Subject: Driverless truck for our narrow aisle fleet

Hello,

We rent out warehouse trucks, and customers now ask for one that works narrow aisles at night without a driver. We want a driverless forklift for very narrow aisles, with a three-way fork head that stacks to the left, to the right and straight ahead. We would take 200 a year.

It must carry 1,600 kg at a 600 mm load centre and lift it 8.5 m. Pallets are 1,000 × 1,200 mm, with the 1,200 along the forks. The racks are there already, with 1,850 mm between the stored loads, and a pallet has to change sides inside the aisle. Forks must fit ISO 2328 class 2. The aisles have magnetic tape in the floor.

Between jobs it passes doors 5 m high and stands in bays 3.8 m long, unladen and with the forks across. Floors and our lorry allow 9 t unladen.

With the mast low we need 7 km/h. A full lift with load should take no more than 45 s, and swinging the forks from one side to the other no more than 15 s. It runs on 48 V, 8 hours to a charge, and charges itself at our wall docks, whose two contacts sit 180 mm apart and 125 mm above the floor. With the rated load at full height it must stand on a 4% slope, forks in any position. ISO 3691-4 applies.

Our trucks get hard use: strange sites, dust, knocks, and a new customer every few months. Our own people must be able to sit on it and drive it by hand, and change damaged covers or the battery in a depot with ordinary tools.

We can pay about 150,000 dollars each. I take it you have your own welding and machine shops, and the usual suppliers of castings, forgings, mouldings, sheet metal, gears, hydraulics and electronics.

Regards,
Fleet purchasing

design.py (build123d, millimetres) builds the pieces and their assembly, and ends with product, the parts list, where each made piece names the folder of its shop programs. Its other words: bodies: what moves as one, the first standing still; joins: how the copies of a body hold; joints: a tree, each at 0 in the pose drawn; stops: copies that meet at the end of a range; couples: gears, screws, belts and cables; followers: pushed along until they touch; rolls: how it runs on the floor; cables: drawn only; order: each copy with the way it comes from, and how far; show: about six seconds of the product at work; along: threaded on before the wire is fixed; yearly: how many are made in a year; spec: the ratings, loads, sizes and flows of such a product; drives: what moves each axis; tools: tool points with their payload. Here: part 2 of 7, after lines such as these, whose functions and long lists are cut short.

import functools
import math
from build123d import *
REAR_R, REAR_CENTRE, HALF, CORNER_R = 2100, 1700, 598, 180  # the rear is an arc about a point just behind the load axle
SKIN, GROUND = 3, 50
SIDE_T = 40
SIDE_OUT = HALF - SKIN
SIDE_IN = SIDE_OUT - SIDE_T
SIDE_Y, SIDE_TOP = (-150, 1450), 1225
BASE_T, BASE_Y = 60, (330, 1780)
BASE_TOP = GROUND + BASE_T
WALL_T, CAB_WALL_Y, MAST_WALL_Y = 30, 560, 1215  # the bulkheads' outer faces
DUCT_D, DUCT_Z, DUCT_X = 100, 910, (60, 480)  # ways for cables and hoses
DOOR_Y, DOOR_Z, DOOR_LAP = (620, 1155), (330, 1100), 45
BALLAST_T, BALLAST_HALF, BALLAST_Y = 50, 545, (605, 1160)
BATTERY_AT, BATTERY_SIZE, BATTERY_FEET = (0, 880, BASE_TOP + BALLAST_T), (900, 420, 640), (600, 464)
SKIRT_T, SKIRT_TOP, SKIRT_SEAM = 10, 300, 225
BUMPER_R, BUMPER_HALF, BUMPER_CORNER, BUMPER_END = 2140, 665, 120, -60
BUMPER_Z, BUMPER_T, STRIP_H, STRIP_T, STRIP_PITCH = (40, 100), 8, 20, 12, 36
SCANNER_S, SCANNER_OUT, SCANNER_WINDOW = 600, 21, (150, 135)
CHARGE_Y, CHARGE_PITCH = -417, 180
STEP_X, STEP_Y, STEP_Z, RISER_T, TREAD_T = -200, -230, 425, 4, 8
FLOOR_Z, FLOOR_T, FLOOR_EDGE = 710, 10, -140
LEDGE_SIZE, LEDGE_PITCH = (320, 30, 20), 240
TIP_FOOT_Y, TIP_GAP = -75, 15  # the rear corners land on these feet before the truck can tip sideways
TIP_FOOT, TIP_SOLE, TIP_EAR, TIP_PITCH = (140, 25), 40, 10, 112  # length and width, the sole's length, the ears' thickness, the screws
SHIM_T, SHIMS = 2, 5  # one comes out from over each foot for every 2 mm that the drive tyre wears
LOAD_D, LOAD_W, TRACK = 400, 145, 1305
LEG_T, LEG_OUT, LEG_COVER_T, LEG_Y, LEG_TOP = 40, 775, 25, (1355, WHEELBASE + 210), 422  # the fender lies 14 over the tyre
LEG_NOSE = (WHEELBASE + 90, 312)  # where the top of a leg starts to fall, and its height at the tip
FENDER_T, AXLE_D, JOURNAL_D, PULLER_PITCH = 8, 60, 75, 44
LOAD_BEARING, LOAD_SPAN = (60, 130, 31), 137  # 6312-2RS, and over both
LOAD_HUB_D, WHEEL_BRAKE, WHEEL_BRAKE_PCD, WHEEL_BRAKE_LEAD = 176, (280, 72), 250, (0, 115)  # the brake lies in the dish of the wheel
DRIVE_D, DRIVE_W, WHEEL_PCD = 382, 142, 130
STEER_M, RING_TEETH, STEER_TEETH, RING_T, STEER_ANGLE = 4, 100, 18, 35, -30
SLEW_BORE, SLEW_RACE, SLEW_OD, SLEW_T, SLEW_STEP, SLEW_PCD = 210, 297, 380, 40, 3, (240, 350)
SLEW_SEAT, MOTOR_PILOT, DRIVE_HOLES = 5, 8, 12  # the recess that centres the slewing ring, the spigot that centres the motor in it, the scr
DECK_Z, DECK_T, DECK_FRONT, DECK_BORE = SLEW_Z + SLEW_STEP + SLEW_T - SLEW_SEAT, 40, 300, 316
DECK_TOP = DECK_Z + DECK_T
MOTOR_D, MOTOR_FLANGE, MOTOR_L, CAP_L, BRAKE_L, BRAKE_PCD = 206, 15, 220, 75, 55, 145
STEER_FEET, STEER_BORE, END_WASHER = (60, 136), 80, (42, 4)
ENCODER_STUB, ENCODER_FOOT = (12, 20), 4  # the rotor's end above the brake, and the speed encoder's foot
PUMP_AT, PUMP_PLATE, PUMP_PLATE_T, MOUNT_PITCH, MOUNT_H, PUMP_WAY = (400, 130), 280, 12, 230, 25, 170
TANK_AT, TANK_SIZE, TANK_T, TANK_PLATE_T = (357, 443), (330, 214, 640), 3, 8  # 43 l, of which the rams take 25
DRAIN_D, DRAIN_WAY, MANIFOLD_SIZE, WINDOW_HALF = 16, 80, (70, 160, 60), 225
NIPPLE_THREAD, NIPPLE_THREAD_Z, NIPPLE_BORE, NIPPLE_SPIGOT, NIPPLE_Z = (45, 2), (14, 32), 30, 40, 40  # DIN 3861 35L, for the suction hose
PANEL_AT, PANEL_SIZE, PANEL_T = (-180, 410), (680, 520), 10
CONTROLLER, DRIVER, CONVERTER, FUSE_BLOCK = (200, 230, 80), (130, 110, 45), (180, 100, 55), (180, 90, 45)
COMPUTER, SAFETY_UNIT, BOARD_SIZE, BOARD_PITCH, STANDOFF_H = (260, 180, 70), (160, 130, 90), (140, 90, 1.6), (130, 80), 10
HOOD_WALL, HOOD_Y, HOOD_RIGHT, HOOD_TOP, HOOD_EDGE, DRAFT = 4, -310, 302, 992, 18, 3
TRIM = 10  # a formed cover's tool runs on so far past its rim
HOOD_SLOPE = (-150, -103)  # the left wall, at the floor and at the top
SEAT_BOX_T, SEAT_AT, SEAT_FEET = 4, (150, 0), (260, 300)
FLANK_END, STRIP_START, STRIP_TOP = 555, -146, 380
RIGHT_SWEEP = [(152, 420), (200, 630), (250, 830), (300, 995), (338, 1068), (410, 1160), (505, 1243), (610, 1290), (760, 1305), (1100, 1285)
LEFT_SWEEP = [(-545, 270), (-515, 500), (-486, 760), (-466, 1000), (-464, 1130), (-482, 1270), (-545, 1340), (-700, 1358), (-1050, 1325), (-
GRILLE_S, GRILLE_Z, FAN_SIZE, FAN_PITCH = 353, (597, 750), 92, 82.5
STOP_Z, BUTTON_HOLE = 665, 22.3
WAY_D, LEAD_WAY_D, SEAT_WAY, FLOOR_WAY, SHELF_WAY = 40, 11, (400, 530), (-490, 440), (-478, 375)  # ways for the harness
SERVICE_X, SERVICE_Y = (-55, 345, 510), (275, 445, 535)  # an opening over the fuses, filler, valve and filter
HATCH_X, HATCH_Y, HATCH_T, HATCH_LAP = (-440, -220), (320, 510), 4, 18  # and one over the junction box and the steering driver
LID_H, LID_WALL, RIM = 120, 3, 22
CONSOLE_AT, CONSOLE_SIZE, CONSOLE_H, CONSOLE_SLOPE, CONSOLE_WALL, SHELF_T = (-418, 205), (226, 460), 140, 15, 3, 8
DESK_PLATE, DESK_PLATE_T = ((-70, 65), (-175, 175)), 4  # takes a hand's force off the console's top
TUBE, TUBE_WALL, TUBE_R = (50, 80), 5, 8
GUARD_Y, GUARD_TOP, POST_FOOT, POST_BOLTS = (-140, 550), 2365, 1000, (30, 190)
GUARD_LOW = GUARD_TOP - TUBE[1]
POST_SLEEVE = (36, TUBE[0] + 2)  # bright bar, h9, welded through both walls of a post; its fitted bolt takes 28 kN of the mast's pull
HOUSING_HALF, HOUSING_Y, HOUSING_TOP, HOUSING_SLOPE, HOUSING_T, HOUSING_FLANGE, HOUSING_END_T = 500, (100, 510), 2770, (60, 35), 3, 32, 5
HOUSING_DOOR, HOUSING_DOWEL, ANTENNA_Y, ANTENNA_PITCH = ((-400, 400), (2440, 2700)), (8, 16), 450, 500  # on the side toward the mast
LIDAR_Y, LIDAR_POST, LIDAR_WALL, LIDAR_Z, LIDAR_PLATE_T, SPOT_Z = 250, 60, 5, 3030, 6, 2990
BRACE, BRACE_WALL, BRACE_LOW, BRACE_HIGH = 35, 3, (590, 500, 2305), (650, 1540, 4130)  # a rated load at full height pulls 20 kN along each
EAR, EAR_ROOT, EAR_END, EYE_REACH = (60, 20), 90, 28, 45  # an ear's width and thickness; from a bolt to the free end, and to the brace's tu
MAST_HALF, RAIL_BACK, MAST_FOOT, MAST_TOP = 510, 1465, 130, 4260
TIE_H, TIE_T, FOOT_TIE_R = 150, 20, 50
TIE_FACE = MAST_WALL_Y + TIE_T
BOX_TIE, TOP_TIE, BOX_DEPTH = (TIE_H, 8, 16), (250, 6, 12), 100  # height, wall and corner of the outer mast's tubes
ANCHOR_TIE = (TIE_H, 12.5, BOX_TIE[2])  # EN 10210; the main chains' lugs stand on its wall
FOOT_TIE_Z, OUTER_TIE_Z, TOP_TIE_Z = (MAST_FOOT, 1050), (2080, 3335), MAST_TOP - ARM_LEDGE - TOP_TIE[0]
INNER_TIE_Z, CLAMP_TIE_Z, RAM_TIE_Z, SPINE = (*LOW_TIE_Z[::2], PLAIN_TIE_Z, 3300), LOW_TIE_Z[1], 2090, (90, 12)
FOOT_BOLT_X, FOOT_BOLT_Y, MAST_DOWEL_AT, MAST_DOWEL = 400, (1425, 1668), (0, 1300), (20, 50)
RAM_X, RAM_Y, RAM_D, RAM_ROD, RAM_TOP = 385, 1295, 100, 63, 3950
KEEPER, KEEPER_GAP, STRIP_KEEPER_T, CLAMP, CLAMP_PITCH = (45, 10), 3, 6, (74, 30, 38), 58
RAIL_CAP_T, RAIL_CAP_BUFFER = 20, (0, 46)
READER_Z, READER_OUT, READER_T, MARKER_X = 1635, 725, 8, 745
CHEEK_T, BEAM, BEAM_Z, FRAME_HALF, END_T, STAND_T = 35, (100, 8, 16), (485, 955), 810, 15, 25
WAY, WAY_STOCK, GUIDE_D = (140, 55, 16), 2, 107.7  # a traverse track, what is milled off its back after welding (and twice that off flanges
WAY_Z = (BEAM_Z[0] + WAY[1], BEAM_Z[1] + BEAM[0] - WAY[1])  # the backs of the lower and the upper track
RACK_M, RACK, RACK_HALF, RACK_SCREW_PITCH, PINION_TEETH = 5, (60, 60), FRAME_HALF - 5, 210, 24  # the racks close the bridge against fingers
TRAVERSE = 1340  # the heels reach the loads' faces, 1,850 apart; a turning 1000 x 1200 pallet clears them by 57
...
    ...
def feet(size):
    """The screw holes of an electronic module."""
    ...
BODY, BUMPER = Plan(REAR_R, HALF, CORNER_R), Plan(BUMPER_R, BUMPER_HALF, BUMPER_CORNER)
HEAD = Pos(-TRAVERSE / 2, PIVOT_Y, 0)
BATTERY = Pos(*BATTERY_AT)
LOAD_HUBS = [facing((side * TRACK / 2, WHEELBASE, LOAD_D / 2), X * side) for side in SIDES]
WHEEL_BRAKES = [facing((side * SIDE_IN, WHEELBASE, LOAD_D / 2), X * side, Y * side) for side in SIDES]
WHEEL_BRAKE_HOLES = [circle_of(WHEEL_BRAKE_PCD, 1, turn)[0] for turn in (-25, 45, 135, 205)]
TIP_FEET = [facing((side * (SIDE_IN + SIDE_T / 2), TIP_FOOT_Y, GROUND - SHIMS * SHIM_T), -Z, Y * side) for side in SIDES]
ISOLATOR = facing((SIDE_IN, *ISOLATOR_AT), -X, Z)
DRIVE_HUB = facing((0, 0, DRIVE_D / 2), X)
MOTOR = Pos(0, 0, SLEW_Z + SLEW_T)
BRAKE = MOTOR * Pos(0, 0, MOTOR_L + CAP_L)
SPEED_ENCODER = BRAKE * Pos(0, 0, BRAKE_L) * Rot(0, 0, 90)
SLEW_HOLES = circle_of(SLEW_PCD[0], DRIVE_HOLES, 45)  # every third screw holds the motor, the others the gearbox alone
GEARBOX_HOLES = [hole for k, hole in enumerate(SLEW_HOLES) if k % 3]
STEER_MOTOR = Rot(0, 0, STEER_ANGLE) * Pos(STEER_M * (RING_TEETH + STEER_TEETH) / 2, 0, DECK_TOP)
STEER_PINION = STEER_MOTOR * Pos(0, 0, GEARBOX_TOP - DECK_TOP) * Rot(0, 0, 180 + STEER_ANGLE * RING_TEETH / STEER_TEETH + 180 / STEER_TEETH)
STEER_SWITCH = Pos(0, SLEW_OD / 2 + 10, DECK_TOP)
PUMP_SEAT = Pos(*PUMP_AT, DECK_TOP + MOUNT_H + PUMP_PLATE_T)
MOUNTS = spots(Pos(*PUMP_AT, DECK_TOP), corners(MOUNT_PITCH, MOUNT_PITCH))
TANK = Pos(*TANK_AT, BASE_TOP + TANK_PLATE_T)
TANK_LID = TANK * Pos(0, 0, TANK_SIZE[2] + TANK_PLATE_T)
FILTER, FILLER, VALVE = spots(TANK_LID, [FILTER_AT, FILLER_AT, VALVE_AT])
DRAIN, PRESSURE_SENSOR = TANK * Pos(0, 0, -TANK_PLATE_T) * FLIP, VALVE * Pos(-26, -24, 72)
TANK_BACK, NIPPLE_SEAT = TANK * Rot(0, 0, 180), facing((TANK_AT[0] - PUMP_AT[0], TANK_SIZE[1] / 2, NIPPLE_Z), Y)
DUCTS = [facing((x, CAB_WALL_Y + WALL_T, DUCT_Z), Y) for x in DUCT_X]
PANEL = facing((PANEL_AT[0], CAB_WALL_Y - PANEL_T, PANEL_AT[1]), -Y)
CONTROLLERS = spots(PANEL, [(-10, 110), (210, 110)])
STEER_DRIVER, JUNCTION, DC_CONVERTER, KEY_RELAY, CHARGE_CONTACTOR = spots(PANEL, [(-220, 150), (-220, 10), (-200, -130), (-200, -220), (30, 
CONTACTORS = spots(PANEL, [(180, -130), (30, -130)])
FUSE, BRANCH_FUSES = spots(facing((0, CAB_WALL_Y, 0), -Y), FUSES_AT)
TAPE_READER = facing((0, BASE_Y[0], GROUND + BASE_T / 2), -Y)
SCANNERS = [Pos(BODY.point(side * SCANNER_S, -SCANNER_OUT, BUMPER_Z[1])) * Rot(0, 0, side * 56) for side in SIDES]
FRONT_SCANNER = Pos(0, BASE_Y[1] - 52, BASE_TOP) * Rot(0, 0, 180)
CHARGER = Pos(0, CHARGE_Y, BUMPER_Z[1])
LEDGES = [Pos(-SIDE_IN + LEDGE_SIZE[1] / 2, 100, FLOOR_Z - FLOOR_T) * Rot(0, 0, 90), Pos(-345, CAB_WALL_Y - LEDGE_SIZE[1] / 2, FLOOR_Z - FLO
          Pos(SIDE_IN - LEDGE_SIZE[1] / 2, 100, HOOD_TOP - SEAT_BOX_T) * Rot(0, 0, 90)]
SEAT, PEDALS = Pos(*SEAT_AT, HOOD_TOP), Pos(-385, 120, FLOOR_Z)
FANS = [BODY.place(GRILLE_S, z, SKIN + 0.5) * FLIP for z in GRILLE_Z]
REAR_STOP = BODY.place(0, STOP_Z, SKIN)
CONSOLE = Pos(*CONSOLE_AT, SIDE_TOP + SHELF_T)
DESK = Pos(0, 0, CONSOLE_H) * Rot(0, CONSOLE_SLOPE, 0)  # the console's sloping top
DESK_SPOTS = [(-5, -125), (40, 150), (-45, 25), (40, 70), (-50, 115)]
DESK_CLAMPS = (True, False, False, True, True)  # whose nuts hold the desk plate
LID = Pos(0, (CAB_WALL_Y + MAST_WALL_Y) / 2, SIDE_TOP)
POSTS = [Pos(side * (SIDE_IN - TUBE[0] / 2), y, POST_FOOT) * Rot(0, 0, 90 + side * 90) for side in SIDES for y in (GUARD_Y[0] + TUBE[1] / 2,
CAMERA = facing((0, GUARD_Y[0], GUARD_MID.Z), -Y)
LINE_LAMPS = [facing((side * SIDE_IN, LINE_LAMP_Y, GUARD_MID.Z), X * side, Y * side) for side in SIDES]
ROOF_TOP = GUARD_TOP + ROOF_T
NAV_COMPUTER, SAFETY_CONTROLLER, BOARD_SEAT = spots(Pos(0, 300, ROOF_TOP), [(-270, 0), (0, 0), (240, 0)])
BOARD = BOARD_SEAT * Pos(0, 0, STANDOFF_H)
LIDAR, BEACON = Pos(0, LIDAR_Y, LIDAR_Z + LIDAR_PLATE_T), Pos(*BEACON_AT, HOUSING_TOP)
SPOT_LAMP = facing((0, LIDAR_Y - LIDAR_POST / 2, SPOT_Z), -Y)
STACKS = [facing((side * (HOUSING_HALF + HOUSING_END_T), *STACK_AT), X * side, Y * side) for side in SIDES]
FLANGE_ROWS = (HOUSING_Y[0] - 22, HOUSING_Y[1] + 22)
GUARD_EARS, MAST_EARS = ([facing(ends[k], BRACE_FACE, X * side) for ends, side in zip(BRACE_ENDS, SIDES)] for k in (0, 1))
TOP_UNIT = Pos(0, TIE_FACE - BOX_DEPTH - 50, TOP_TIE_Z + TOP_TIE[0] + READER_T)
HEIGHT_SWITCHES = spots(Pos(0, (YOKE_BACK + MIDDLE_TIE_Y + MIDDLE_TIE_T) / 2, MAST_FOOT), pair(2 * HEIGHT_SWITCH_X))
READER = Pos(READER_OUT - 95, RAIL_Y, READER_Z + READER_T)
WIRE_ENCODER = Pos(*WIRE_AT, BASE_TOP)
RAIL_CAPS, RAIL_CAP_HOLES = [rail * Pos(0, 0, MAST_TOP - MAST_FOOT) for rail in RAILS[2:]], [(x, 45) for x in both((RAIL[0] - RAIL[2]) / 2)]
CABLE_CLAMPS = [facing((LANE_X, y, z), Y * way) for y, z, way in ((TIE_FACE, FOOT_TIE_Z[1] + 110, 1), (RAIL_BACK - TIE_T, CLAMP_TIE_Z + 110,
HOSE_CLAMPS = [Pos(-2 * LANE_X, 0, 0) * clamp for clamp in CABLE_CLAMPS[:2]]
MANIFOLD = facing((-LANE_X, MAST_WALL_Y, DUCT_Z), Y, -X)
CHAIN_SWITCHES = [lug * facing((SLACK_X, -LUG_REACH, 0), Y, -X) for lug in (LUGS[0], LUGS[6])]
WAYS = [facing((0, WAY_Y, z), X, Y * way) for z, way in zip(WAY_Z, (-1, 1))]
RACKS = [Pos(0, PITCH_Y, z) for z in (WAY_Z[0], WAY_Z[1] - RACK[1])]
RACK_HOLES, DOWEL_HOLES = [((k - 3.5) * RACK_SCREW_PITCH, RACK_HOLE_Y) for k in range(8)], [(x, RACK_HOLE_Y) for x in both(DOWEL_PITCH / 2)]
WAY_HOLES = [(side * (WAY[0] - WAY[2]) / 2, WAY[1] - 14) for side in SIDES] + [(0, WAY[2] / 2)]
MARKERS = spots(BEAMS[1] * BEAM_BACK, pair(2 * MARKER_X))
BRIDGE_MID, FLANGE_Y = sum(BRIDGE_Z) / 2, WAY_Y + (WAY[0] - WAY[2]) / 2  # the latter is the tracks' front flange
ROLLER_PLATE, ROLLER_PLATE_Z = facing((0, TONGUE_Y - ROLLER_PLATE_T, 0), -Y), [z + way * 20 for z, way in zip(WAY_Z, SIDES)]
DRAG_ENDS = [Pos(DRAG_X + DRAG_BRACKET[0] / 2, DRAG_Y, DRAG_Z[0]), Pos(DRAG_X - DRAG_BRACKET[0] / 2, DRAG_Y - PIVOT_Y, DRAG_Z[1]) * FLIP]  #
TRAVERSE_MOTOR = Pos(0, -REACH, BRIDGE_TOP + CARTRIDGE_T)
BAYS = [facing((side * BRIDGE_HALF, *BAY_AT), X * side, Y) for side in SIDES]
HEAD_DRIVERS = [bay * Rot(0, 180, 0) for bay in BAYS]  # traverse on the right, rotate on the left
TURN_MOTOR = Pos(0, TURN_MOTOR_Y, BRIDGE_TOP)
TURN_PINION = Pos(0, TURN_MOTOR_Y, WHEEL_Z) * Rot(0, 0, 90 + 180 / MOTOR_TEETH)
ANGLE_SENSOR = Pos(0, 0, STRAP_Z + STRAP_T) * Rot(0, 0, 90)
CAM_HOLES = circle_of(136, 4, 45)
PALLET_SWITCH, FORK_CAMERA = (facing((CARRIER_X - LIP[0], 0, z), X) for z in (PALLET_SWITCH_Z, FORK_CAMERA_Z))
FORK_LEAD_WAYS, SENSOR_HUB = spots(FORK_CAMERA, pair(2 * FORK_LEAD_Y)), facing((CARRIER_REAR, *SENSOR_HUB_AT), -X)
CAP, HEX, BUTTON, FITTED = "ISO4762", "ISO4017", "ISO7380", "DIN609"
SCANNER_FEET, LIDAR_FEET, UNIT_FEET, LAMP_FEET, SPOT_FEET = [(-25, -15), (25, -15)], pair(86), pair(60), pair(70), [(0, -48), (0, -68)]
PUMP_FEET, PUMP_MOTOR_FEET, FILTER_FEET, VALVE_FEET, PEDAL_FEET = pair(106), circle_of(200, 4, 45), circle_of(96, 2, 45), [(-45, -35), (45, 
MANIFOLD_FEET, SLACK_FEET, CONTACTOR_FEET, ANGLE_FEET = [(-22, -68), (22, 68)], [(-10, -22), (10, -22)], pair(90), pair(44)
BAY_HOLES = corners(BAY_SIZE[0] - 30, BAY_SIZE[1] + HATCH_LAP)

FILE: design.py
TIP_SCREWS = Screws("Tip foot screw", BUTTON, 10, 40, TIP_EAR + SHIMS * SHIM_T, [s for foot in TIP_FEET for s in spots(foot, pair(TIP_PITCH), TIP_EAR)])
ISOLATOR_SCREWS = Screws("Isolator screw", CAP, 5, 20, 8, spots(ISOLATOR, CONTACTOR_FEET, 8))
BATTERY_BOLTS = Screws("Battery bolt", HEX, 16, 90, 10 + BALLAST_T, spots(BATTERY, corners(*BATTERY_FEET), 10))
MAST_BOLTS = Screws("Mast bolt", HEX, 20, 50, WALL_T, [facing((x, MAST_WALL_Y - WALL_T, z + TIE_H / 2), -Y) for z in FOOT_TIE_Z for x in (*both(340), *both(420))])
FOOT_BOLTS = Screws("Mast foot bolt", HEX, 20, 55, MAST_FOOT - BASE_TOP, [Pos(x, y, MAST_FOOT) for x in both(FOOT_BOLT_X) for y in FOOT_BOLT_Y])
WHEEL_BRAKE_SCREWS = Screws("Wheel brake screw", CAP, 10, 55, LEG_T, [s for brake in WHEEL_BRAKES for s in behind(brake, WHEEL_BRAKE_HOLES, LEG_T)])
SLEW_SCREWS = Screws("Slewing ring screw", CAP, 12, 60, DECK_T - SLEW_SEAT, spots(Pos(0, 0, DECK_TOP), circle_of(SLEW_PCD[1], 12, 15)))
DRIVE_SCREWS = Screws("Drive unit screw", CAP, 12, 95, SLEW_T + RING_T, spots(MOTOR, GEARBOX_HOLES))
MOTOR_SCREWS = Screws("Traction motor screw", CAP, 12, 110, MOTOR_FLANGE + SLEW_T + RING_T, spots(MOTOR, SLEW_HOLES[::3], MOTOR_FLANGE))
WHEEL_BOLTS = Screws("Wheel bolt", HEX, 16, 30, 12, spots(DRIVE_HUB, circle_of(WHEEL_PCD, 6), 22))
BRAKE_SCREWS = Screws("Brake screw", CAP, 8, 70, BRAKE_L, spots(BRAKE, circle_of(BRAKE_PCD, 3, 60), BRAKE_L))
ENCODER_SCREWS = Screws("Speed encoder screw", CAP, 5, 12, ENCODER_FOOT, spots(SPEED_ENCODER, LAMP_FEET, ENCODER_FOOT))
STEER_SCREWS = Screws("Steering motor screw", CAP, 8, 25, 12, spots(STEER_MOTOR, corners(*STEER_FEET), 12))
STEER_END_SCREW = Screws("Steering pinion screw", CAP, 8, 20, END_WASHER[1], behind(STEER_PINION, [(0, 0)], END_WASHER[1]))
MOUNT_SCREWS = Screws("Mount screw", CAP, 8, 20, PUMP_PLATE_T, spots(PUMP_SEAT, corners(MOUNT_PITCH, MOUNT_PITCH)))
PUMP_MOTOR_SCREWS = Screws("Pump motor screw", CAP, 10, 30, PUMP_PLATE_T, behind(PUMP_SEAT, PUMP_MOTOR_FEET, PUMP_PLATE_T))
PUMP_SCREWS = Screws("Pump screw", CAP, 10, 30, 14, behind(PUMP_SEAT, PUMP_FEET, 14))
TANK_SCREWS = Screws("Tank screw", CAP, 10, 25, TANK_PLATE_T, spots(TANK, corners(TANK_SIZE[0] + 34, TANK_SIZE[1] - 60)))
FILTER_SCREWS = Screws("Filter screw", CAP, 8, 20, 12, spots(FILTER, FILTER_FEET, 12))
VALVE_SCREWS = Screws("Valve screw", CAP, 8, 80, 72, spots(VALVE, VALVE_FEET, 72))
PANEL_SCREWS = Screws("Panel screw", CAP, 8, 25, PANEL_T, spots(PANEL, corners(PANEL_SIZE[0] - 36, PANEL_SIZE[1] - 36)))
CONTROLLER_SCREWS = Screws("Controller screw", CAP, 6, 16, 8, [s for c in CONTROLLERS for s in spots(c, feet(CONTROLLER), 8)])
MODULE_SCREWS = Screws("Module screw", CAP, 5, 16, 8, [s for unit, holes in ((STEER_DRIVER, feet(DRIVER)), (JUNCTION, feet(DRIVER)), (DC_CONVERTER, feet(CONVERTER)),
                                                                               *((relay, CONTACTOR_FEET) for relay in (*CONTACTORS, CHARGE_CONTACTOR, KEY_RELAY))) for s in spots(unit, holes, 8)])
FUSE_SCREWS = Screws("Fuse screw", CAP, 5, 16, 8, spots(FUSE, pair(120), 8) + spots(BRANCH_FUSES, feet(FUSE_BLOCK), 8))
MANIFOLD_SCREWS = Screws("Manifold screw", CAP, 8, 75, MANIFOLD_SIZE[2], spots(MANIFOLD, MANIFOLD_FEET, MANIFOLD_SIZE[2]))
TAPE_SCREWS = Screws("Tape reader screw", CAP, 6, 40, 30, spots(TAPE_READER, pair(160), 30))
SHELF_SCREWS = Screws("Bumper shelf screw", CAP, 6, 16, BUMPER_T, [s for place in SCANNERS for s in behind(place, SCANNER_FEET, BUMPER_T)] + behind(CHARGER, pair(CHARGE_PITCH), BUMPER_T))
SCANNER_SCREWS = Screws("Front scanner screw", CAP, 6, 70, BASE_T, behind(FRONT_SCANNER, SCANNER_FEET, BASE_T))
FLOOR_SCREWS = Screws("Floor screw", BUTTON, 8, 25, FLOOR_T, [s for ledge in LEDGES[:2] for s in spots(ledge, pair(LEDGE_PITCH), FLOOR_T)])
SEAT_BOX_SCREWS = Screws("Seat box screw", BUTTON, 8, 16, SEAT_BOX_T, spots(LEDGES[2], pair(LEDGE_PITCH), SEAT_BOX_T) + [Pos(-182, y, FLOOR_Z + SEAT_BOX_T) for y in (-180, 140, 460)])
SEAT_SCREWS = Screws("Seat screw", CAP, 8, 16, SEAT_BOX_T, behind(SEAT, corners(*SEAT_FEET), SEAT_BOX_T))
SERVICE_SCREWS = Screws("Service lid screw", BUTTON, 6, 10, HATCH_T, spots(Pos(0, 0, HOOD_TOP + HATCH_T), [(x, SERVICE_Y[0] - HATCH_LAP / 2) for x in (-30, 440)] + [(x, SERVICE_Y[2] + HATCH_LAP / 2) for x in (-30, 320)]))
HATCH_SCREWS = Screws("Floor hatch screw", BUTTON, 6, 12, HATCH_T, [Pos(x + side * 30, y - way * HATCH_LAP / 2, FLOOR_Z + HATCH_T) for x, side in zip(HATCH_X, SIDES) for y, way in zip(HATCH_Y, SIDES)])
PEDAL_SCREWS = Screws("Pedal screw", CAP, 6, 20, FLOOR_T, behind(PEDALS, PEDAL_FEET, FLOOR_T))
HOOD_SCREWS = Screws("Hood screw", BUTTON, 8, 20, HOOD_WALL, [BODY.place(s, DECK_Z + DECK_T / 2, SKIN) for s in (-130, 120)], WASHER_T)
LAP_SCREW = Screws("Flank lap screw", BUTTON, 8, 20, SKIN + HOOD_WALL, [BODY.place(245, DECK_Z + DECK_T / 2)])
STEP_SCREW = Screws("Flank step screw", BUTTON, 8, 12, SKIN, [BODY.place(-600, 360)])
FLANK_SCREWS = Screws("Flank screw", BUTTON, 8, 16, SKIN, [BODY.place(side * BODY.at_side(y), z) for side in SIDES for y in (-30, 430) for z in (350, 780, 1190)])
DOOR_SCREWS = Screws("Door screw", BUTTON, 8, 16, SKIN, [facing((side * HALF, y, z), X * side) for side in SIDES for y in (DOOR_Y[0] + 20, DOOR_Y[1] - 20) for z in (DOOR_Z[0] + 20, DOOR_Z[1] - 20)])
FAN_SCREWS = Screws("Fan screw", BUTTON, 4, 16, SKIN, [s for fan in FANS for s in behind(fan, corners(FAN_PITCH, FAN_PITCH), SKIN + 0.15)])
LID_SCREWS = Screws("Lid screw", BUTTON, 6, 16, LID_WALL, spots(LID, corners(2 * SIDE_OUT - RIM + 4, 480), LID_WALL), WASHER_T)
CONSOLE_SCREWS = Screws("Console screw", BUTTON, 6, 12, CONSOLE_WALL, spots(CONSOLE, corners(CONSOLE_SIZE[0] - 90, CONSOLE_SIZE[1] + RIM + 4), CONSOLE_WALL), WASHER_T)
GUARD_BOLTS = Screws("Guard bolt", FITTED, 16, 90, POST_SLEEVE[1], [post * facing((POST_SLEEVE[1] - TUBE[0] / 2, 0, z), X) for post in POSTS for z in POST_BOLTS])
BRACE_BOLTS = Screws("Brace bolt", FITTED, 16, 80, BRACE + EAR[1], [ear * Pos(0, 0, BRACE) for ear in GUARD_EARS + MAST_EARS])
CAMERA_SCREWS = Screws("Camera screw", CAP, 5, 12, 6, spots(CAMERA, LAMP_FEET, 6))
LINE_LAMP_SCREWS = Screws("Line lamp screw", CAP, 5, 12, 6, [s for lamp in LINE_LAMPS for s in spots(lamp, LAMP_FEET, 6)])
HOUSING_SCREWS = Screws("Housing screw", BUTTON, 6, 10, HOUSING_T, [Pos(x, y, ROOF_TOP + HOUSING_T) for x in (-380, 0, 380) for y in FLANGE_ROWS])
HOUSING_DOOR_SCREWS = Screws("Housing door screw", BUTTON, 6, 10, HOUSING_T, [facing((x, HOUSING_Y[1] + HOUSING_T, z - way * HATCH_LAP / 2), Y) for x in (-360, 0, 360) for z, way in zip(HOUSING_DOOR[1], SIDES)])

COMPUTER_SCREWS = Screws("Computer screw", CAP, 5, 16, 8, spots(NAV_COMPUTER, feet(COMPUTER), 8) + spots(SAFETY_CONTROLLER, feet(SAFETY_UNIT), 8))
BOARD_SCREWS = Screws("Board screw", BUTTON, 3, 6, BOARD_SIZE[2], spots(BOARD, corners(*BOARD_PITCH), BOARD_SIZE[2]))
LIDAR_SCREWS = Screws("Lidar screw", CAP, 6, 16, LIDAR_PLATE_T, behind(LIDAR, LIDAR_FEET, LIDAR_PLATE_T))
BEACON_SCREWS = Screws("Beacon screw", CAP, 6, 12, HOUSING_T, behind(BEACON, UNIT_FEET, HOUSING_T))
SPOT_SCREWS = Screws("Spot lamp screw", CAP, 5, 12, 6, spots(SPOT_LAMP, SPOT_FEET, 6))
STACK_SCREWS = Screws("Stack light screw", CAP, 5, 12, 6, [s for stack in STACKS for s in spots(stack, LAMP_FEET, 6)])
MAST_UNIT_SCREWS = Screws("Mast unit screw", CAP, 6, 16, READER_T, behind(TOP_UNIT, UNIT_FEET, READER_T) + behind(READER, UNIT_FEET, READER_T))
WIRE_SCREWS = Screws("Height encoder screw", CAP, 6, 16, 6, spots(WIRE_ENCODER, pair(160), 6))
HEIGHT_SCREWS = Screws("Height switch screw", CAP, 5, 16, 6, [s for switch in HEIGHT_SWITCHES for s in spots(switch, LAMP_FEET, 6)])
RAM_SCREWS = Screws("Ram screw", CAP, 12, 25, ANCHOR_TIE[1], [facing((side * RAM_X + x, TIE_FACE - tie[1], z + TIE_H / 2), -Y) for side in SIDES for z, tie in zip(OUTER_TIE_Z, (BOX_TIE, ANCHOR_TIE)) for x in both(32)])
RAIL_CAP_SCREWS = Screws("Rail cap screw", CAP, 12, 45, RAIL_CAP_T, [s for cap in RAIL_CAPS for s in spots(cap, RAIL_CAP_HOLES, RAIL_CAP_T)])
CLAMP_SCREWS = Screws("Clamp screw", CAP, 6, 50, CLAMP[2], [s for clamp in CABLE_CLAMPS + HOSE_CLAMPS for s in spots(clamp, pair(CLAMP_PITCH), CLAMP[2])])
SLACK_SCREWS = Screws("Chain switch screw", CAP, 5, 45, 34, [s for switch in CHAIN_SWITCHES for s in spots(switch, SLACK_FEET, 34)])
DRAG_SCREWS = Screws("Energy chain screw", BUTTON, 5, 10, 3, spots(DRAG_ENDS[0], pair(16), 3) + spots(HEAD * DRAG_ENDS[1], pair(16), 3))
FREE_RAM_SCREWS = Screws("Free lift ram screw", CAP, 12, 40, TIE_T, [facing((x, RAIL_BACK - TIE_T, RAM_TIE_Z + 50), -Y) for x in both(32)])
RACK_SCREWS = Screws("Rack screw", BUTTON, 10, 75, RACK[1], spots(RACKS[0], RACK_HOLES, RACK[1]) + behind(RACKS[1], RACK_HOLES, 0))
END_SCREWS = Screws("End plate screw", BUTTON, 8, 30, END_T, [facing((way * Pos(u, v, side * (FRAME_HALF + END_T))).position, X * side) for side in SIDES for way in WAYS for u, v in WAY_HOLES])
MARKER_SCREWS = Screws("Marker screw", CAP, 5, 12, 6, [s for marker in MARKERS for s in spots(marker, LAMP_FEET, 6)])
TARGET_SCREWS = Screws("Switch target", BUTTON, 8, 12, 0, [Pos(x + SWITCH_X, FLANGE_Y, WAY_Z[1] + WAY[1]) for x in both(TRAVERSE / 2)])  # under the traverse switch at each end
TARGET_TOP = WAY_Z[1] + WAY[1] + 0.55 * TARGET_SCREWS.d
# on the head
ROLLER_PLATE_SCREWS = Screws("Roller plate screw", CAP, 10, 50, ROLLER_PLATE_T, spots(ROLLER_PLATE, [(x, ROLLER_SCREW_Z + k * ROLLER_SCREW_PITCH) for x in both(BRIDGE_HALF - BRIDGE_T / 2) for k in range(4)]))
FORK_STOPS = Screws("Fork stop screw", CAP, 10, 12, 0, [facing((CARRIER_X, y, CARRIER_Z + CARRIER_H - 60), X) for y in both(SPREAD / 2 + 12)])
CARTRIDGE_SCREWS = Screws("Traverse motor screw", CAP, 10, 55, 12 + CARTRIDGE_T, spots(TRAVERSE_MOTOR, circle_of(CARTRIDGE_PCD, 4, 45), 12))
DRIVER_SCREWS = Screws("Head driver screw", CAP, 5, 16, 8, [s for driver in HEAD_DRIVERS for s in spots(driver, feet(DRIVER), 8)])
BAY_SCREWS = Screws("Driver hatch screw", BUTTON, 6, 20, BAY_HATCH_T, [s for bay in BAYS for s in spots(bay, BAY_HOLES, BAY_HATCH_T)])
BARREL_SCREWS = Screws("Pivot housing screw", CAP, 12, 40, BARREL_FLANGE[1], spots(Pos(0, 0, BARREL_TOP), circle_of(BARREL_PCD, 12, 15)))
TURN_SCREWS = Screws("Rotate motor screw", CAP, 10, 35, 15, spots(TURN_MOTOR, corners(TURN_FEET, TURN_FEET), 15))
TURN_END_SCREW = Screws("Rotate pinion screw", CAP, 8, 20, END_WASHER[1], [TURN_PINION * Pos(0, 0, WHEEL_W + END_WASHER[1])])
STRAP_SCREWS = Screws("Strap screw", CAP, 6, 16, STRAP_T, spots(Pos(0, IDLER_Y, STRAP_Z + STRAP_T), pair(18)))
SENSOR_SCREWS = Screws("Angle sensor screw", CAP, 4, 8, 3, spots(ANGLE_SENSOR, ANGLE_FEET, 3))
COVER_SCREWS = Screws("Head cover screw", BUTTON, 8, 16, COVER_WALL, spots(Pos(0, 0, COVER_Z[1]), POST_AT), WASHER_T)
HUB_SCREWS = Screws("Hub screw", CAP, 16, 45, HUB_PLATE_T, behind(Pos(0, 0, HUB_Z[0]), circle_of(52, 3, 60), HUB_PLATE_T))
CAM_SCREWS = Screws("Cam screw", CAP, 6, 30, CAM_T, spots(Pos(0, 0, HUB_Z[1] + CAM_T), CAM_HOLES))
PALLET_SCREWS = Screws("Pallet switch screw", CAP, 5, 16, 6, spots(PALLET_SWITCH, LAMP_FEET, 6))
FORK_SENSOR_SCREWS = Screws("Fork sensor screw", CAP, 5, 16, 6, spots(FORK_CAMERA, LAMP_FEET, 6) + spots(SENSOR_HUB, LAMP_FEET, 6))

# ======== Chassis


def side_plate(side):
    x = SIDE_IN if side > 0 else -SIDE_OUT
    with BuildPart() as part:
        extrude(figure(side_view(x), [(SIDE_Y[0], GROUND), (SIDE_Y[1], GROUND), (SIDE_Y[1], LEG_TOP + 120, 200), (MAST_WALL_Y + 30, SIDE_TOP, 20), (SIDE_Y[0], SIDE_TOP, 20)]), SIDE_T)
        extrude(panel(side_view(x), (DOOR_Y[0] + DOOR_LAP, DOOR_Y[1] - DOOR_LAP), (DOOR_Z[0] + DOOR_LAP, DOOR_Z[1] - DOOR_LAP), 40), SIDE_T, mode=CUT)
        tap(FLANK_SCREWS, DOOR_SCREWS, LID_SCREWS, ISOLATOR_SCREWS)
        tap(TIP_SCREWS, deeper=SHIMS * SHIM_T)
        tap_through(SIDE_T, GUARD_BOLTS)
        drum(GUARD_BOLTS.places, FITTED_D, 0, FITTED_THREAD - GUARD_BOLTS.length - 3, CUT)
        drum(ISOLATOR, BUTTON_HOLE, 0, -SIDE_T, CUT)
    return part.part


def make_right_side_plate():
    return side_plate(1)


def make_left_side_plate():
    return side_plate(-1)


def make_base_plate():
    with BuildPart() as part:
        extrude(panel(top_view(GROUND), both(SIDE_IN), BASE_Y), BASE_T)
        drum(DRAIN, DRAIN_WAY, 0, BASE_T, CUT)
        drum(Pos(*MAST_DOWEL_AT, BASE_TOP), MAST_DOWEL[0], 0, -BASE_T, CUT)
        tap(BATTERY_BOLTS, TANK_SCREWS, TAPE_SCREWS, WIRE_SCREWS, FOOT_BOLTS)
        clear(SCANNER_SCREWS)
    return part.part


def make_tip_foot():
    """A sole between two ramps; the screws' heads lie in their lee."""
    (length, width), height = TIP_FOOT, GROUND - SHIMS * SHIM_T - TIP_GAP
    right = [(length / 2, 0), (length / 2, TIP_EAR), (TIP_SOLE / 2 + 1.5 * (height - TIP_EAR), TIP_EAR), (TIP_SOLE / 2, height, 20)]
    with BuildPart() as part:
        extrude(figure(Plane.XZ, right + [(-x, *rest) for x, *rest in right[::-1]]), width / 2, both=True)
        eyes(pair(TIP_PITCH), 10, TIP_EAR)
    return part.part


def make_tip_shim():
    """Its slots let it slide off the loosened screws."""
    with BuildPart() as part:
        extrude(panel(Plane.XY, both(TIP_FOOT[0] / 2), both(SIDE_T / 2), 3), SHIM_T)
        with BuildSketch():
            with Locations(*[(x, -SIDE_T / 2) for x, _ in pair(TIP_PITCH)]):
                SlotCenterToCenter(SIDE_T, CLEARANCE[10], rotation=90)
        extrude(amount=SHIM_T, mode=CUT)
    return part.part


def make_cab_bulkhead():
    with BuildPart() as part:
        extrude(panel(rear_view(CAB_WALL_Y + WALL_T), both(SIDE_IN), (BASE_TOP, SIDE_TOP)), WALL_T)
        drum(DUCTS, DUCT_D, 0, -WALL_T, CUT)
        tap(PANEL_SCREWS, FUSE_SCREWS)
    return part.part


def make_mast_bulkhead():
    with BuildPart() as part:
        extrude(panel(rear_view(MAST_WALL_Y), both(SIDE_IN), (BASE_TOP, SIDE_TOP)), WALL_T)
        extrude(panel(rear_view(MAST_WALL_Y), both(WINDOW_HALF), (DUCT_Z - DUCT_D / 2, DUCT_Z + DUCT_D / 2), 40), WALL_T, mode=CUT)
        clear(MAST_BOLTS)
        tap(MANIFOLD_SCREWS)
    return part.part


DECK_HOLES = [(-480, -180), (-480, 250), (220, 260), (480, -200), (0, -300)]


def make_drive_deck():
    back = STEP_Y + RISER_T
    with BuildPart() as part:
        extrude(BODY.inside(SKIN + HOOD_WALL, DECK_FRONT, DECK_Z), DECK_T)
        extrude(figure(top_view(DECK_Z), [(-SIDE_IN, DECK_FRONT), (-SIDE_IN, back), (STEP_X + 25, back, 20), (STEP_X + 25, -450), (HOOD_RIGHT - 12, -450),
                                          (HOOD_RIGHT - 12, HOOD_Y, 20), (SIDE_IN, HOOD_Y), (SIDE_IN, DECK_FRONT)]), DECK_T, mode=COMMON)  # clear of the step and the fans
        drum(HERE, DECK_BORE, DECK_Z, DECK_TOP, CUT)
        drum(HERE, SLEW_OD + PILOT, DECK_Z, DECK_Z + SLEW_SEAT, CUT)
        drum(STEER_MOTOR, STEER_BORE, 0, -DECK_T, CUT)
        drum(Pos(*PUMP_AT), PUMP_WAY, DECK_Z, DECK_TOP, CUT)
        drum(STEER_SWITCH, 12, 0, -DECK_T, CUT)
        clear(SLEW_SCREWS)
        tap(STEER_SCREWS, HOOD_SCREWS, LAP_SCREW)
        drum(MOUNTS, 8, 0, -22, CUT)
        drum(MOUNTS, 8 - PITCH[8], 0, -26, CUT)
        tooling_holes(DECK_HOLES, DECK_Z, DECK_T)
    return part.part


def make_ballast_slab():
    with BuildPart() as part:
        extrude(panel(top_view(BASE_TOP), both(BALLAST_HALF), BALLAST_Y, 20), BALLAST_T)
        clear(BATTERY_BOLTS)
    return part.part


def leg_outline(x, back, low):
    return figure(side_view(x), [(back, low), (LEG_Y[1], low, 40), (LEG_Y[1], LEG_NOSE[1], 40), (LEG_NOSE[0], LEG_TOP, 60), (back, LEG_TOP)])


LEG_HOLES = spots(LOAD_HUBS[0], circle_of(180, 4, 45))


def make_leg_plate():
    with BuildPart() as part:
        extrude(leg_outline(SIDE_IN - LEG_T, LEG_Y[0], BASE_TOP), LEG_T)
        drum(LOAD_HUBS[0], AXLE_D, -TRACK / 2, 0, CUT)
        drum(LEG_HOLES, TOOLING_D, -TRACK / 2, 0, CUT)
        drum(WHEEL_BRAKES[0] * Pos(*WHEEL_BRAKE_LEAD), LEAD_WAY_D, 0, -LEG_T, CUT)
        clear(WHEEL_BRAKE_SCREWS)
    return part.part


def make_leg_cover():
    with BuildPart() as part:
        extrude(leg_outline(LEG_OUT - LEG_COVER_T, SIDE_Y[1] - LEG_COVER_T, GROUND), LEG_COVER_T)
        drum(LOAD_HUBS[0], JOURNAL_D, 0, TRACK / 2, CUT)
        drum(LEG_HOLES, TOOLING_D, 0, TRACK / 2, CUT)
    return part.part


def make_leg_web():
    with BuildPart() as part:
        extrude(panel(rear_view(SIDE_Y[1]), (SIDE_OUT, LEG_OUT - LEG_COVER_T), (GROUND, LEG_TOP)), LEG_COVER_T)
    return part.part


def make_fender():
    with BuildPart() as part:
        extrude(bent(side_view(SIDE_IN), [(LEG_Y[1] - 20, LEG_NOSE[1] + 20), (LEG_NOSE[0], LEG_TOP), (SIDE_Y[1], LEG_TOP)], FENDER_T, 20), LEG_OUT - LEG_COVER_T - SIDE_IN)
    return part.part


AXLE_SEAT = LEG_OUT - TRACK / 2  # from the wheel's middle to the outer end
AXLE_END = SIDE_IN - LEG_T - TRACK / 2  # and to the nut
AXLE_THREAD, AXLE_THREAD_Z, AXLE_NUT = (55, 2), (AXLE_END - 16, AXLE_END + 1), (75, 15)


def make_load_axle():
    """Its nut draws the bearings against the leg plate; the journal floats in the leg cover."""
    d, (thread, pitch), (tip, end) = AXLE_D - SLIP, AXLE_THREAD, AXLE_THREAD_Z
    with BuildPart() as part:
        revolve(profile((0, tip), (thread, tip, 1.5), (thread, end), (thread - 1.5 * pitch, end), (thread - 1.5 * pitch, end + 5), (d, end + 5, 1),
                        (d, LOAD_SPAN / 2), (JOURNAL_D - SLIP, LOAD_SPAN / 2, 1), (JOURNAL_D - SLIP, AXLE_SEAT, 1), (0, AXLE_SEAT)), Axis.Z)
        pullers = spots(HERE, pair(PULLER_PITCH), AXLE_SEAT)  # hold it against the nut, and draw it out
        drum(pullers, 8, 0, -16, CUT)
        drum(pullers, 8 - PITCH[8], 0, -20, CUT)
    return part.part


def make_wheel_collar():
    with BuildPart() as part:
        revolve(sleeve(AXLE_D + 0.3, 75, 0, TRACK / 2 - SIDE_IN - LOAD_SPAN / 2), Axis.Z)
    return part.part


def make_wheel_spacer():
    with BuildPart() as part:
        revolve(sleeve(AXLE_D + 0.3, 75, *both(LOAD_SPAN / 2 - LOAD_BEARING[2])), Axis.Z)
    return part.part


def corner_skirt(side):
    ends = side * (SKIRT_SEAM + 0.5), side * BODY.at_side(SIDE_Y[0])
    window = [side * SCANNER_S + s for s in both(SCANNER_WINDOW[0] / 2)]
    with BuildPart() as part:
        extrude(BODY.band(*ends, SKIN, SKIN + SKIRT_T, GROUND), SKIRT_TOP - GROUND)
        extrude(BODY.band(*window, 0, 2 * SKIRT_T, BUMPER_Z[1]), SCANNER_WINDOW[1], mode=CUT)
    return part.part

def make_right_skirt():
    return corner_skirt(1)


def make_left_skirt():
    return corner_skirt(-1)


def make_centre_skirt():
    with BuildPart() as part:
        extrude(BODY.band(*both(SKIRT_SEAM - 0.5), SKIN, SKIN + SKIRT_T, GROUND), SKIRT_TOP - GROUND)
        drum([BODY.place(s, BUMPER_Z[1] + 28) for s in both(CHARGE_PITCH / 2)], 26, 0, -2 * SKIRT_T, CUT)  # charging leads
    return part.part


def make_bumper_shelf():
    z = BUMPER_Z[1] - BUMPER_T
    with BuildPart() as part:
        extrude(BUMPER.inside(BUMPER_T, BUMPER_END, z), BUMPER_T)
        extrude(BODY.inside(SKIN, 0, z), BUMPER_T, mode=CUT)
        clear(SHELF_SCREWS)
    return part.part


def make_bumper_rail():
    with BuildPart() as part:
        extrude(BUMPER.band(*both(BUMPER.at_side(BUMPER_END)), 0, BUMPER_T, BUMPER_Z[0]), BUMPER_Z[1] - BUMPER_Z[0])
    return part.part


def make_step_band():
    with BuildPart() as part:
        extrude(BODY.band(-BODY.at_side(SIDE_Y[0]), STEP_X - 4, SKIN, SKIN + SKIRT_T, SKIRT_TOP), STEP_Z - SKIRT_TOP)
        tap_through(SKIRT_T, STEP_SCREW)
    return part.part


def make_step_tread():
    z = STEP_Z - TREAD_T
    with BuildPart() as part:
        extrude(BODY.inside(SKIN + SKIRT_T, 0, z), TREAD_T)
        extrude(panel(top_view(z), (-HALF - 20, STEP_X - 3), (-450, STEP_Y), 8), TREAD_T, mode=COMMON)
    return part.part


def make_step_riser():
    with BuildPart() as part:
        extrude(bent(top_view(STEP_Z - TREAD_T), [(-SIDE_IN - 15, STEP_Y), (STEP_X, STEP_Y), (STEP_X, HOOD_Y + 2)], RISER_T, RISER_T + 2), FLOOR_Z - FLOOR_T - STEP_Z + TREAD_T)
    return part.part


def make_ledge():
    with BuildPart() as part:
        block(both(LEDGE_SIZE[0] / 2), both(LEDGE_SIZE[1] / 2), (-LEDGE_SIZE[2], 0))
        drum(spots(HERE, pair(LEDGE_PITCH)), 8, 0, -LEDGE_SIZE[2], CUT)
    return part.part


def make_console_shelf():
    (x, y), (width, length) = CONSOLE_AT, CONSOLE_SIZE
    with BuildPart() as part:
        extrude(panel(top_view(SIDE_TOP), (-SIDE_OUT + 12, x + width / 2 + RIM), (y - length / 2 - RIM - 3, y + length / 2 + RIM + 3), 10), SHELF_T)
        drum(Pos(*SHELF_WAY, SIDE_TOP), WAY_D, 0, SHELF_T, CUT)  # the console's harness
        tap_through(SHELF_T, CONSOLE_SCREWS)
    return part.part


# ======== Steering, pump and tank


def make_ring_gear():
    with BuildPart() as part:
        extrude(teeth(STEER_M, RING_TEETH, 0), RING_T)
        drum(HERE, SLEW_BORE, 0, RING_T, CUT)
        eyes(SLEW_HOLES, 12, RING_T)
        tooling_holes(circle_of(310, 6), 0, RING_T)
    return part.part


def pinion(module, count, width):
    _, bore, outside, spline = SPLINE
    with BuildPart() as part:
        extrude(teeth(module, count, 0), width)
        revolve(profile((0, 0), (bore + 1, 0), (bore, 0.5), (bore, width - 0.5), (bore + 1, width), (0, width)), Axis.Z, mode=CUT)
        splines(outside / 2, spline, (0, width), CUT)
    return part.part


def make_steering_pinion():
    return pinion(STEER_M, STEER_TEETH, RING_T)


def make_end_washer():
    with BuildPart() as part:
        drum(HERE, END_WASHER[0], 0, END_WASHER[1])
        eyes([(0, 0)], 8, END_WASHER[1])
    return part.part


def make_pump_plate():
    with BuildPart() as part:
        extrude(panel(Plane(PUMP_SEAT), both(PUMP_PLATE / 2), both(PUMP_PLATE / 2), 25), -PUMP_PLATE_T)
        drum(PUMP_SEAT, 145, 0, -PUMP_PLATE_T, CUT)
        clear(MOUNT_SCREWS, PUMP_MOTOR_SCREWS)
    return part.part


def tank_half():
    x, y = TANK_SIZE[0] / 2, TANK_SIZE[1] / 2
    extrude(bent(Plane.XY, [(x, 0), (x, y), (-x, y), (-x, 0)], TANK_T, 2 * TANK_T), TANK_SIZE[2])


def make_tank_front():
    with BuildPart() as part:
        tank_half()
    return part.part


def make_tank_back():
    with BuildPart() as part:
        tank_half()
        drum(NIPPLE_SEAT, NIPPLE_SPIGOT + PLAY, 0, -TANK_T, CUT)
    return part.part


def make_suction_nipple():
    (thread, pitch), (start, end) = NIPPLE_THREAD, NIPPLE_THREAD_Z
    with BuildPart() as part:
        revolve(profile((NIPPLE_BORE, -TANK_T), (NIPPLE_SPIGOT, -TANK_T, 0.5), (NIPPLE_SPIGOT, 0), (52, 0), (52, start - 4, 1), (thread - 1.5 * pitch, start - 4), (thread - 1.5 * pitch, start), (thread, start), (thread, end, 1.5),
                        (38, end), (35, end - 7), (35, end - 10.5), (NIPPLE_BORE, end - 10.5)), Axis.Z)  # the 24 degree cone
    return part.part


def make_tank_floor():
    with BuildPart() as part:
        extrude(panel(Plane(TANK), both(TANK_SIZE[0] / 2 + 31), both(TANK_SIZE[1] / 2 + 6), 10), -TANK_PLATE_T)
        drum(DRAIN, DRAIN_D, 0, -TANK_PLATE_T, CUT)
        clear(TANK_SCREWS)
    return part.part


def make_tank_lid():
    with BuildPart() as part:
        extrude(panel(Plane(TANK_LID), both(TANK_SIZE[0] / 2 + 6), both(TANK_SIZE[1] / 2 + 6), 12), -TANK_PLATE_T)
        drum(FILTER, 66, 0, -TANK_PLATE_T, CUT)
        drum(FILLER, 24, 0, -TANK_PLATE_T, CUT)
        tap_through(TANK_PLATE_T, FILTER_SCREWS, VALVE_SCREWS)
    return part.part


def make_controller_panel():
    with BuildPart() as part:
        extrude(panel(Plane(PANEL), both(PANEL_SIZE[0] / 2), both(PANEL_SIZE[1] / 2), 10), -PANEL_T)
        clear(PANEL_SCREWS)
        tap_through(PANEL_T, CONTROLLER_SCREWS, MODULE_SCREWS)
    return part.part


# ======== Covers and cab


def make_cab_floor():
    back = HOOD_Y + 2
    with BuildPart() as part:
        extrude(figure(top_view(FLOOR_Z - FLOOR_T), [(-SIDE_IN + 1, STEP_Y), (STEP_X, STEP_Y, 6), (STEP_X, back), (FLOOR_EDGE, back), (FLOOR_EDGE, CAB_WALL_Y - 1), (-SIDE_IN + 1, CAB_WALL_Y - 1)]), FLOOR_T)
        drum([Pos(*FLOOR_WAY, FLOOR_Z), PEDALS], WAY_D, 0, -FLOOR_T, CUT)  # the console's and the pedals' leads
        extrude(panel(top_view(FLOOR_Z), HATCH_X, HATCH_Y, 15), -FLOOR_T, mode=CUT)
        clear(FLOOR_SCREWS, PEDAL_SCREWS)
        tap_through(FLOOR_T, SEAT_BOX_SCREWS, HATCH_SCREWS)
    return part.part


def make_floor_hatch():
    with BuildPart() as part:
        extrude(panel(top_view(FLOOR_Z), *[(a - HATCH_LAP, b + HATCH_LAP) for a, b in (HATCH_X, HATCH_Y)], 15), HATCH_T)
        clear(HATCH_SCREWS)
    return part.part


def service_outline(lap):
    """It steps round the harness and the guard's post."""
    (left, step, right), (rear, ledge, front) = ((a - lap, b + lap, c + lap) for a, b, c in (SERVICE_X, SERVICE_Y))
    return figure(top_view(HOOD_TOP), [(x, y, 12) for x, y in ((left, rear), (right, rear), (right, ledge), (step, ledge), (step, front), (left, front))])


def make_service_lid():
    with BuildPart() as part:
        extrude(service_outline(HATCH_LAP), HATCH_T)
        clear(SERVICE_SCREWS)
    return part.part


def make_seat_box():
    foot = FLOOR_Z + SEAT_BOX_T
    with BuildPart() as part:
        extrude(bent(rear_view(CAB_WALL_Y - 2), [(SIDE_IN - 2, HOOD_TOP), (HOOD_SLOPE[1], HOOD_TOP), (HOOD_SLOPE[0], foot), (STEP_X + 2, foot)], SEAT_BOX_T, SEAT_BOX_T + 2), 1000)
        extrude(BODY.inside(SKIN + 2, CAB_WALL_Y, FLOOR_Z), HOOD_TOP, mode=COMMON)
        block((-HALF, HOOD_RIGHT + 2), (-450, HOOD_Y + 2), (FLOOR_Z, HOOD_TOP), mode=CUT)  # the hood closes this end
        drum([Pos(*SEAT_WAY, HOOD_TOP), SEAT], WAY_D, 0, -SEAT_BOX_T, CUT)  # the roof's harness and the seat switch
        block((SEAT_WAY[0] - 11, SEAT_WAY[0] + 11), (SEAT_WAY[1], CAB_WALL_Y), (FLOOR_Z, HOOD_TOP), mode=CUT)  # the box slides off the harness
        extrude(service_outline(0), -SEAT_BOX_T, mode=CUT)
        tap_through(SEAT_BOX_T, SERVICE_SCREWS)
        clear(SEAT_BOX_SCREWS, SEAT_SCREWS)
    return part.part


def hood_form(inset, back=0):
    """The hood's shape, inset from its outside; it runs on past the trim at the right and below."""
    outline = [(STEP_X, SKIRT_TOP - 70, 40), (HOOD_RIGHT + 70, SKIRT_TOP - 70, 40), (HOOD_RIGHT + 70, HOOD_TOP, 40), (HOOD_SLOPE[1], HOOD_TOP, 40), (HOOD_SLOPE[0], FLOOR_Z, 20), (STEP_X, FLOOR_Z, 28)]
    with BuildSketch(rear_view(HOOD_Y + back)) as rim:
        add(figure(Plane.XY, outline))
        offset(amount=back * math.tan(math.radians(DRAFT)) - inset - 0.2)
    with BuildPart() as form:
        extrude(rim.sketch, 95 + back, taper=DRAFT)
        drum(Pos(0, REAR_CENTRE) * Rot(0, 0, 90), 2 * (REAR_R - SKIN - inset), 0, 2 * HOOD_TOP, COMMON)
        fillet(form.faces().sort_by(Axis.Y)[0].edges(), HOOD_EDGE - inset)
    return form.part


def make_hood():
    with BuildPart() as part:
        add(hood_form(0))
        add(hood_form(HOOD_WALL, TRIM), mode=CUT)
        block((-HALF, HOOD_RIGHT), (-450, HOOD_Y), (SKIRT_TOP + 1, 2 * HOOD_TOP), mode=COMMON)
        drum(REAR_STOP, BUTTON_HOLE, 1, -2 * HOOD_WALL, CUT)
        clear(HOOD_SCREWS, LAP_SCREW)
    return part.part


def flank(start, end, edge):
    """A rolled wall from start to end along the skin, cut to its swept edge."""
    with BuildPart() as wall:
        extrude(BODY.band(start, end, 0, SKIN, SKIRT_TOP), SIDE_TOP)
    return min(wall.part.solid().split(BODY.blade(edge), Keep.ALL), key=lambda piece: piece.center().Z)


def make_right_flank():
    with BuildLine() as edge:
        strip = Line((STRIP_START - 20, STRIP_TOP), (100, STRIP_TOP))
        turn = TangentArc(strip @ 1, RIGHT_SWEEP[0], tangent=X)
        Spline(*RIGHT_SWEEP, tangents=(turn % 1, (1, -0.15)))
    with BuildPart() as part:
        add(flank(STRIP_START, BODY.at_side(FLANK_END), edge.wire()))
        for fan in FANS:  # round grilles: a hole, and three rings of holes
            for ring in range(4):
                drum(spots(fan, circle_of(26 * ring, max(6 * ring, 1))), 9, 3, -2 * SKIN, CUT)
        clear(FLANK_SCREWS, LAP_SCREW, FAN_SCREWS)
    return part.part


def make_left_flank():
    with BuildLine() as edge:
        Spline(*LEFT_SWEEP)
    with BuildPart() as part:
        add(flank(-BODY.at_side(FLANK_END), -300, edge.wire()))
        clear(FLANK_SCREWS, STEP_SCREW)
    return part.part


def make_battery_door():
    with BuildPart() as part:
        extrude(panel(side_view(SIDE_OUT), DOOR_Y, DOOR_Z, 15), SKIN)
        with BuildSketch(side_view(SIDE_OUT)):
            with Locations((sum(DOOR_Y) / 2, DOOR_Z[1] - 150)), GridLocations(130, 26, 3, 5):
                SlotOverall(100, 9)  # vents
        extrude(amount=SKIN, mode=CUT)
        clear(DOOR_SCREWS)
    return part.part


def tub_form(size, top, corner, edge, inset, wall):
    """A drafted shape with a rounded top, on a flat rim; inset is 0 outside and the wall inside."""
    with BuildPart() as form:
        extrude(panel(top_view(-2 * wall), both(size[0] / 2 - inset), both(size[1] / 2 - inset), corner - inset), top.position.Z + 60, taper=2 * DRAFT)
        split(bisect_by=Plane(top * Pos(0, 0, -inset)), keep=Keep.BOTTOM)
        fillet(form.faces().sort_by(Axis.Z)[-1].edges(), edge - inset)
        block(both(size[0] / 2 + 2 * RIM), both(size[1] / 2 + 2 * RIM), (-3 * wall, wall - inset))
        fillet(form.faces().filter_by(Axis.Z).sort_by(Axis.Z)[1].inner_wires()[0].edges(), 4 + inset)
    return form.part


def tub(form, size, wall):
    add(form(0))
    add(form(wall), mode=CUT)
    block(both(size[0] / 2 + RIM), both(size[1] / 2 + RIM), (0, SIDE_TOP), mode=COMMON)


LID_SIZE = (2 * (SIDE_OUT - RIM), MAST_WALL_Y - CAB_WALL_Y - 2 * RIM - 4)


def lid_form(inset):
    return tub_form(LID_SIZE, Pos(0, 0, LID_H), 60, 35, inset, LID_WALL)


def make_battery_lid():
    with BuildPart() as part:
        tub(lid_form, LID_SIZE, LID_WALL)
        drum([LID.inverse() * place for place in LID_SCREWS.places], CLEARANCE[6], 1, -LID_WALL, CUT)
    return part.part


def console_form(inset):
    return tub_form(CONSOLE_SIZE, DESK, 60, 22, inset, CONSOLE_WALL)


def make_console():
    with BuildPart() as part:
        tub(console_form, CONSOLE_SIZE, CONSOLE_WALL)
        drum(spots(DESK, DESK_SPOTS), BUTTON_HOLE, 1, -2 * CONSOLE_WALL, CUT)
        drum([CONSOLE.inverse() * place for place in CONSOLE_SCREWS.places], CLEARANCE[6], 1, -CONSOLE_WALL, CUT)
    return part.part


def make_desk_plate():
    with BuildPart() as part:
        extrude(panel(Plane.XY, *DESK_PLATE, 25), -DESK_PLATE_T)
        for spot, clamps in zip(DESK_SPOTS, DESK_CLAMPS):
            drum(Pos(*spot), BUTTON_HOLE + PLAY if clamps else 34, 0, -DESK_PLATE_T, CUT)
    return part.part


# ======== Guard and sensor housing


def make_post_sleeve():
    d, length = POST_SLEEVE
    with BuildPart() as part:
        drum(HERE, d, -length, 0)
        drum(HERE, FITTED_D, -length, 0, CUT)
    return part.part


def make_guard_post():
    with BuildPart() as part:
        extrude(tube_section(Plane.XY, *TUBE, TUBE_WALL, TUBE_R), GUARD_LOW - POST_FOOT)
        drum([facing((0, 0, z), X) for z in POST_BOLTS], POST_SLEEVE[0], *both(TUBE[0]), CUT)
    return part.part
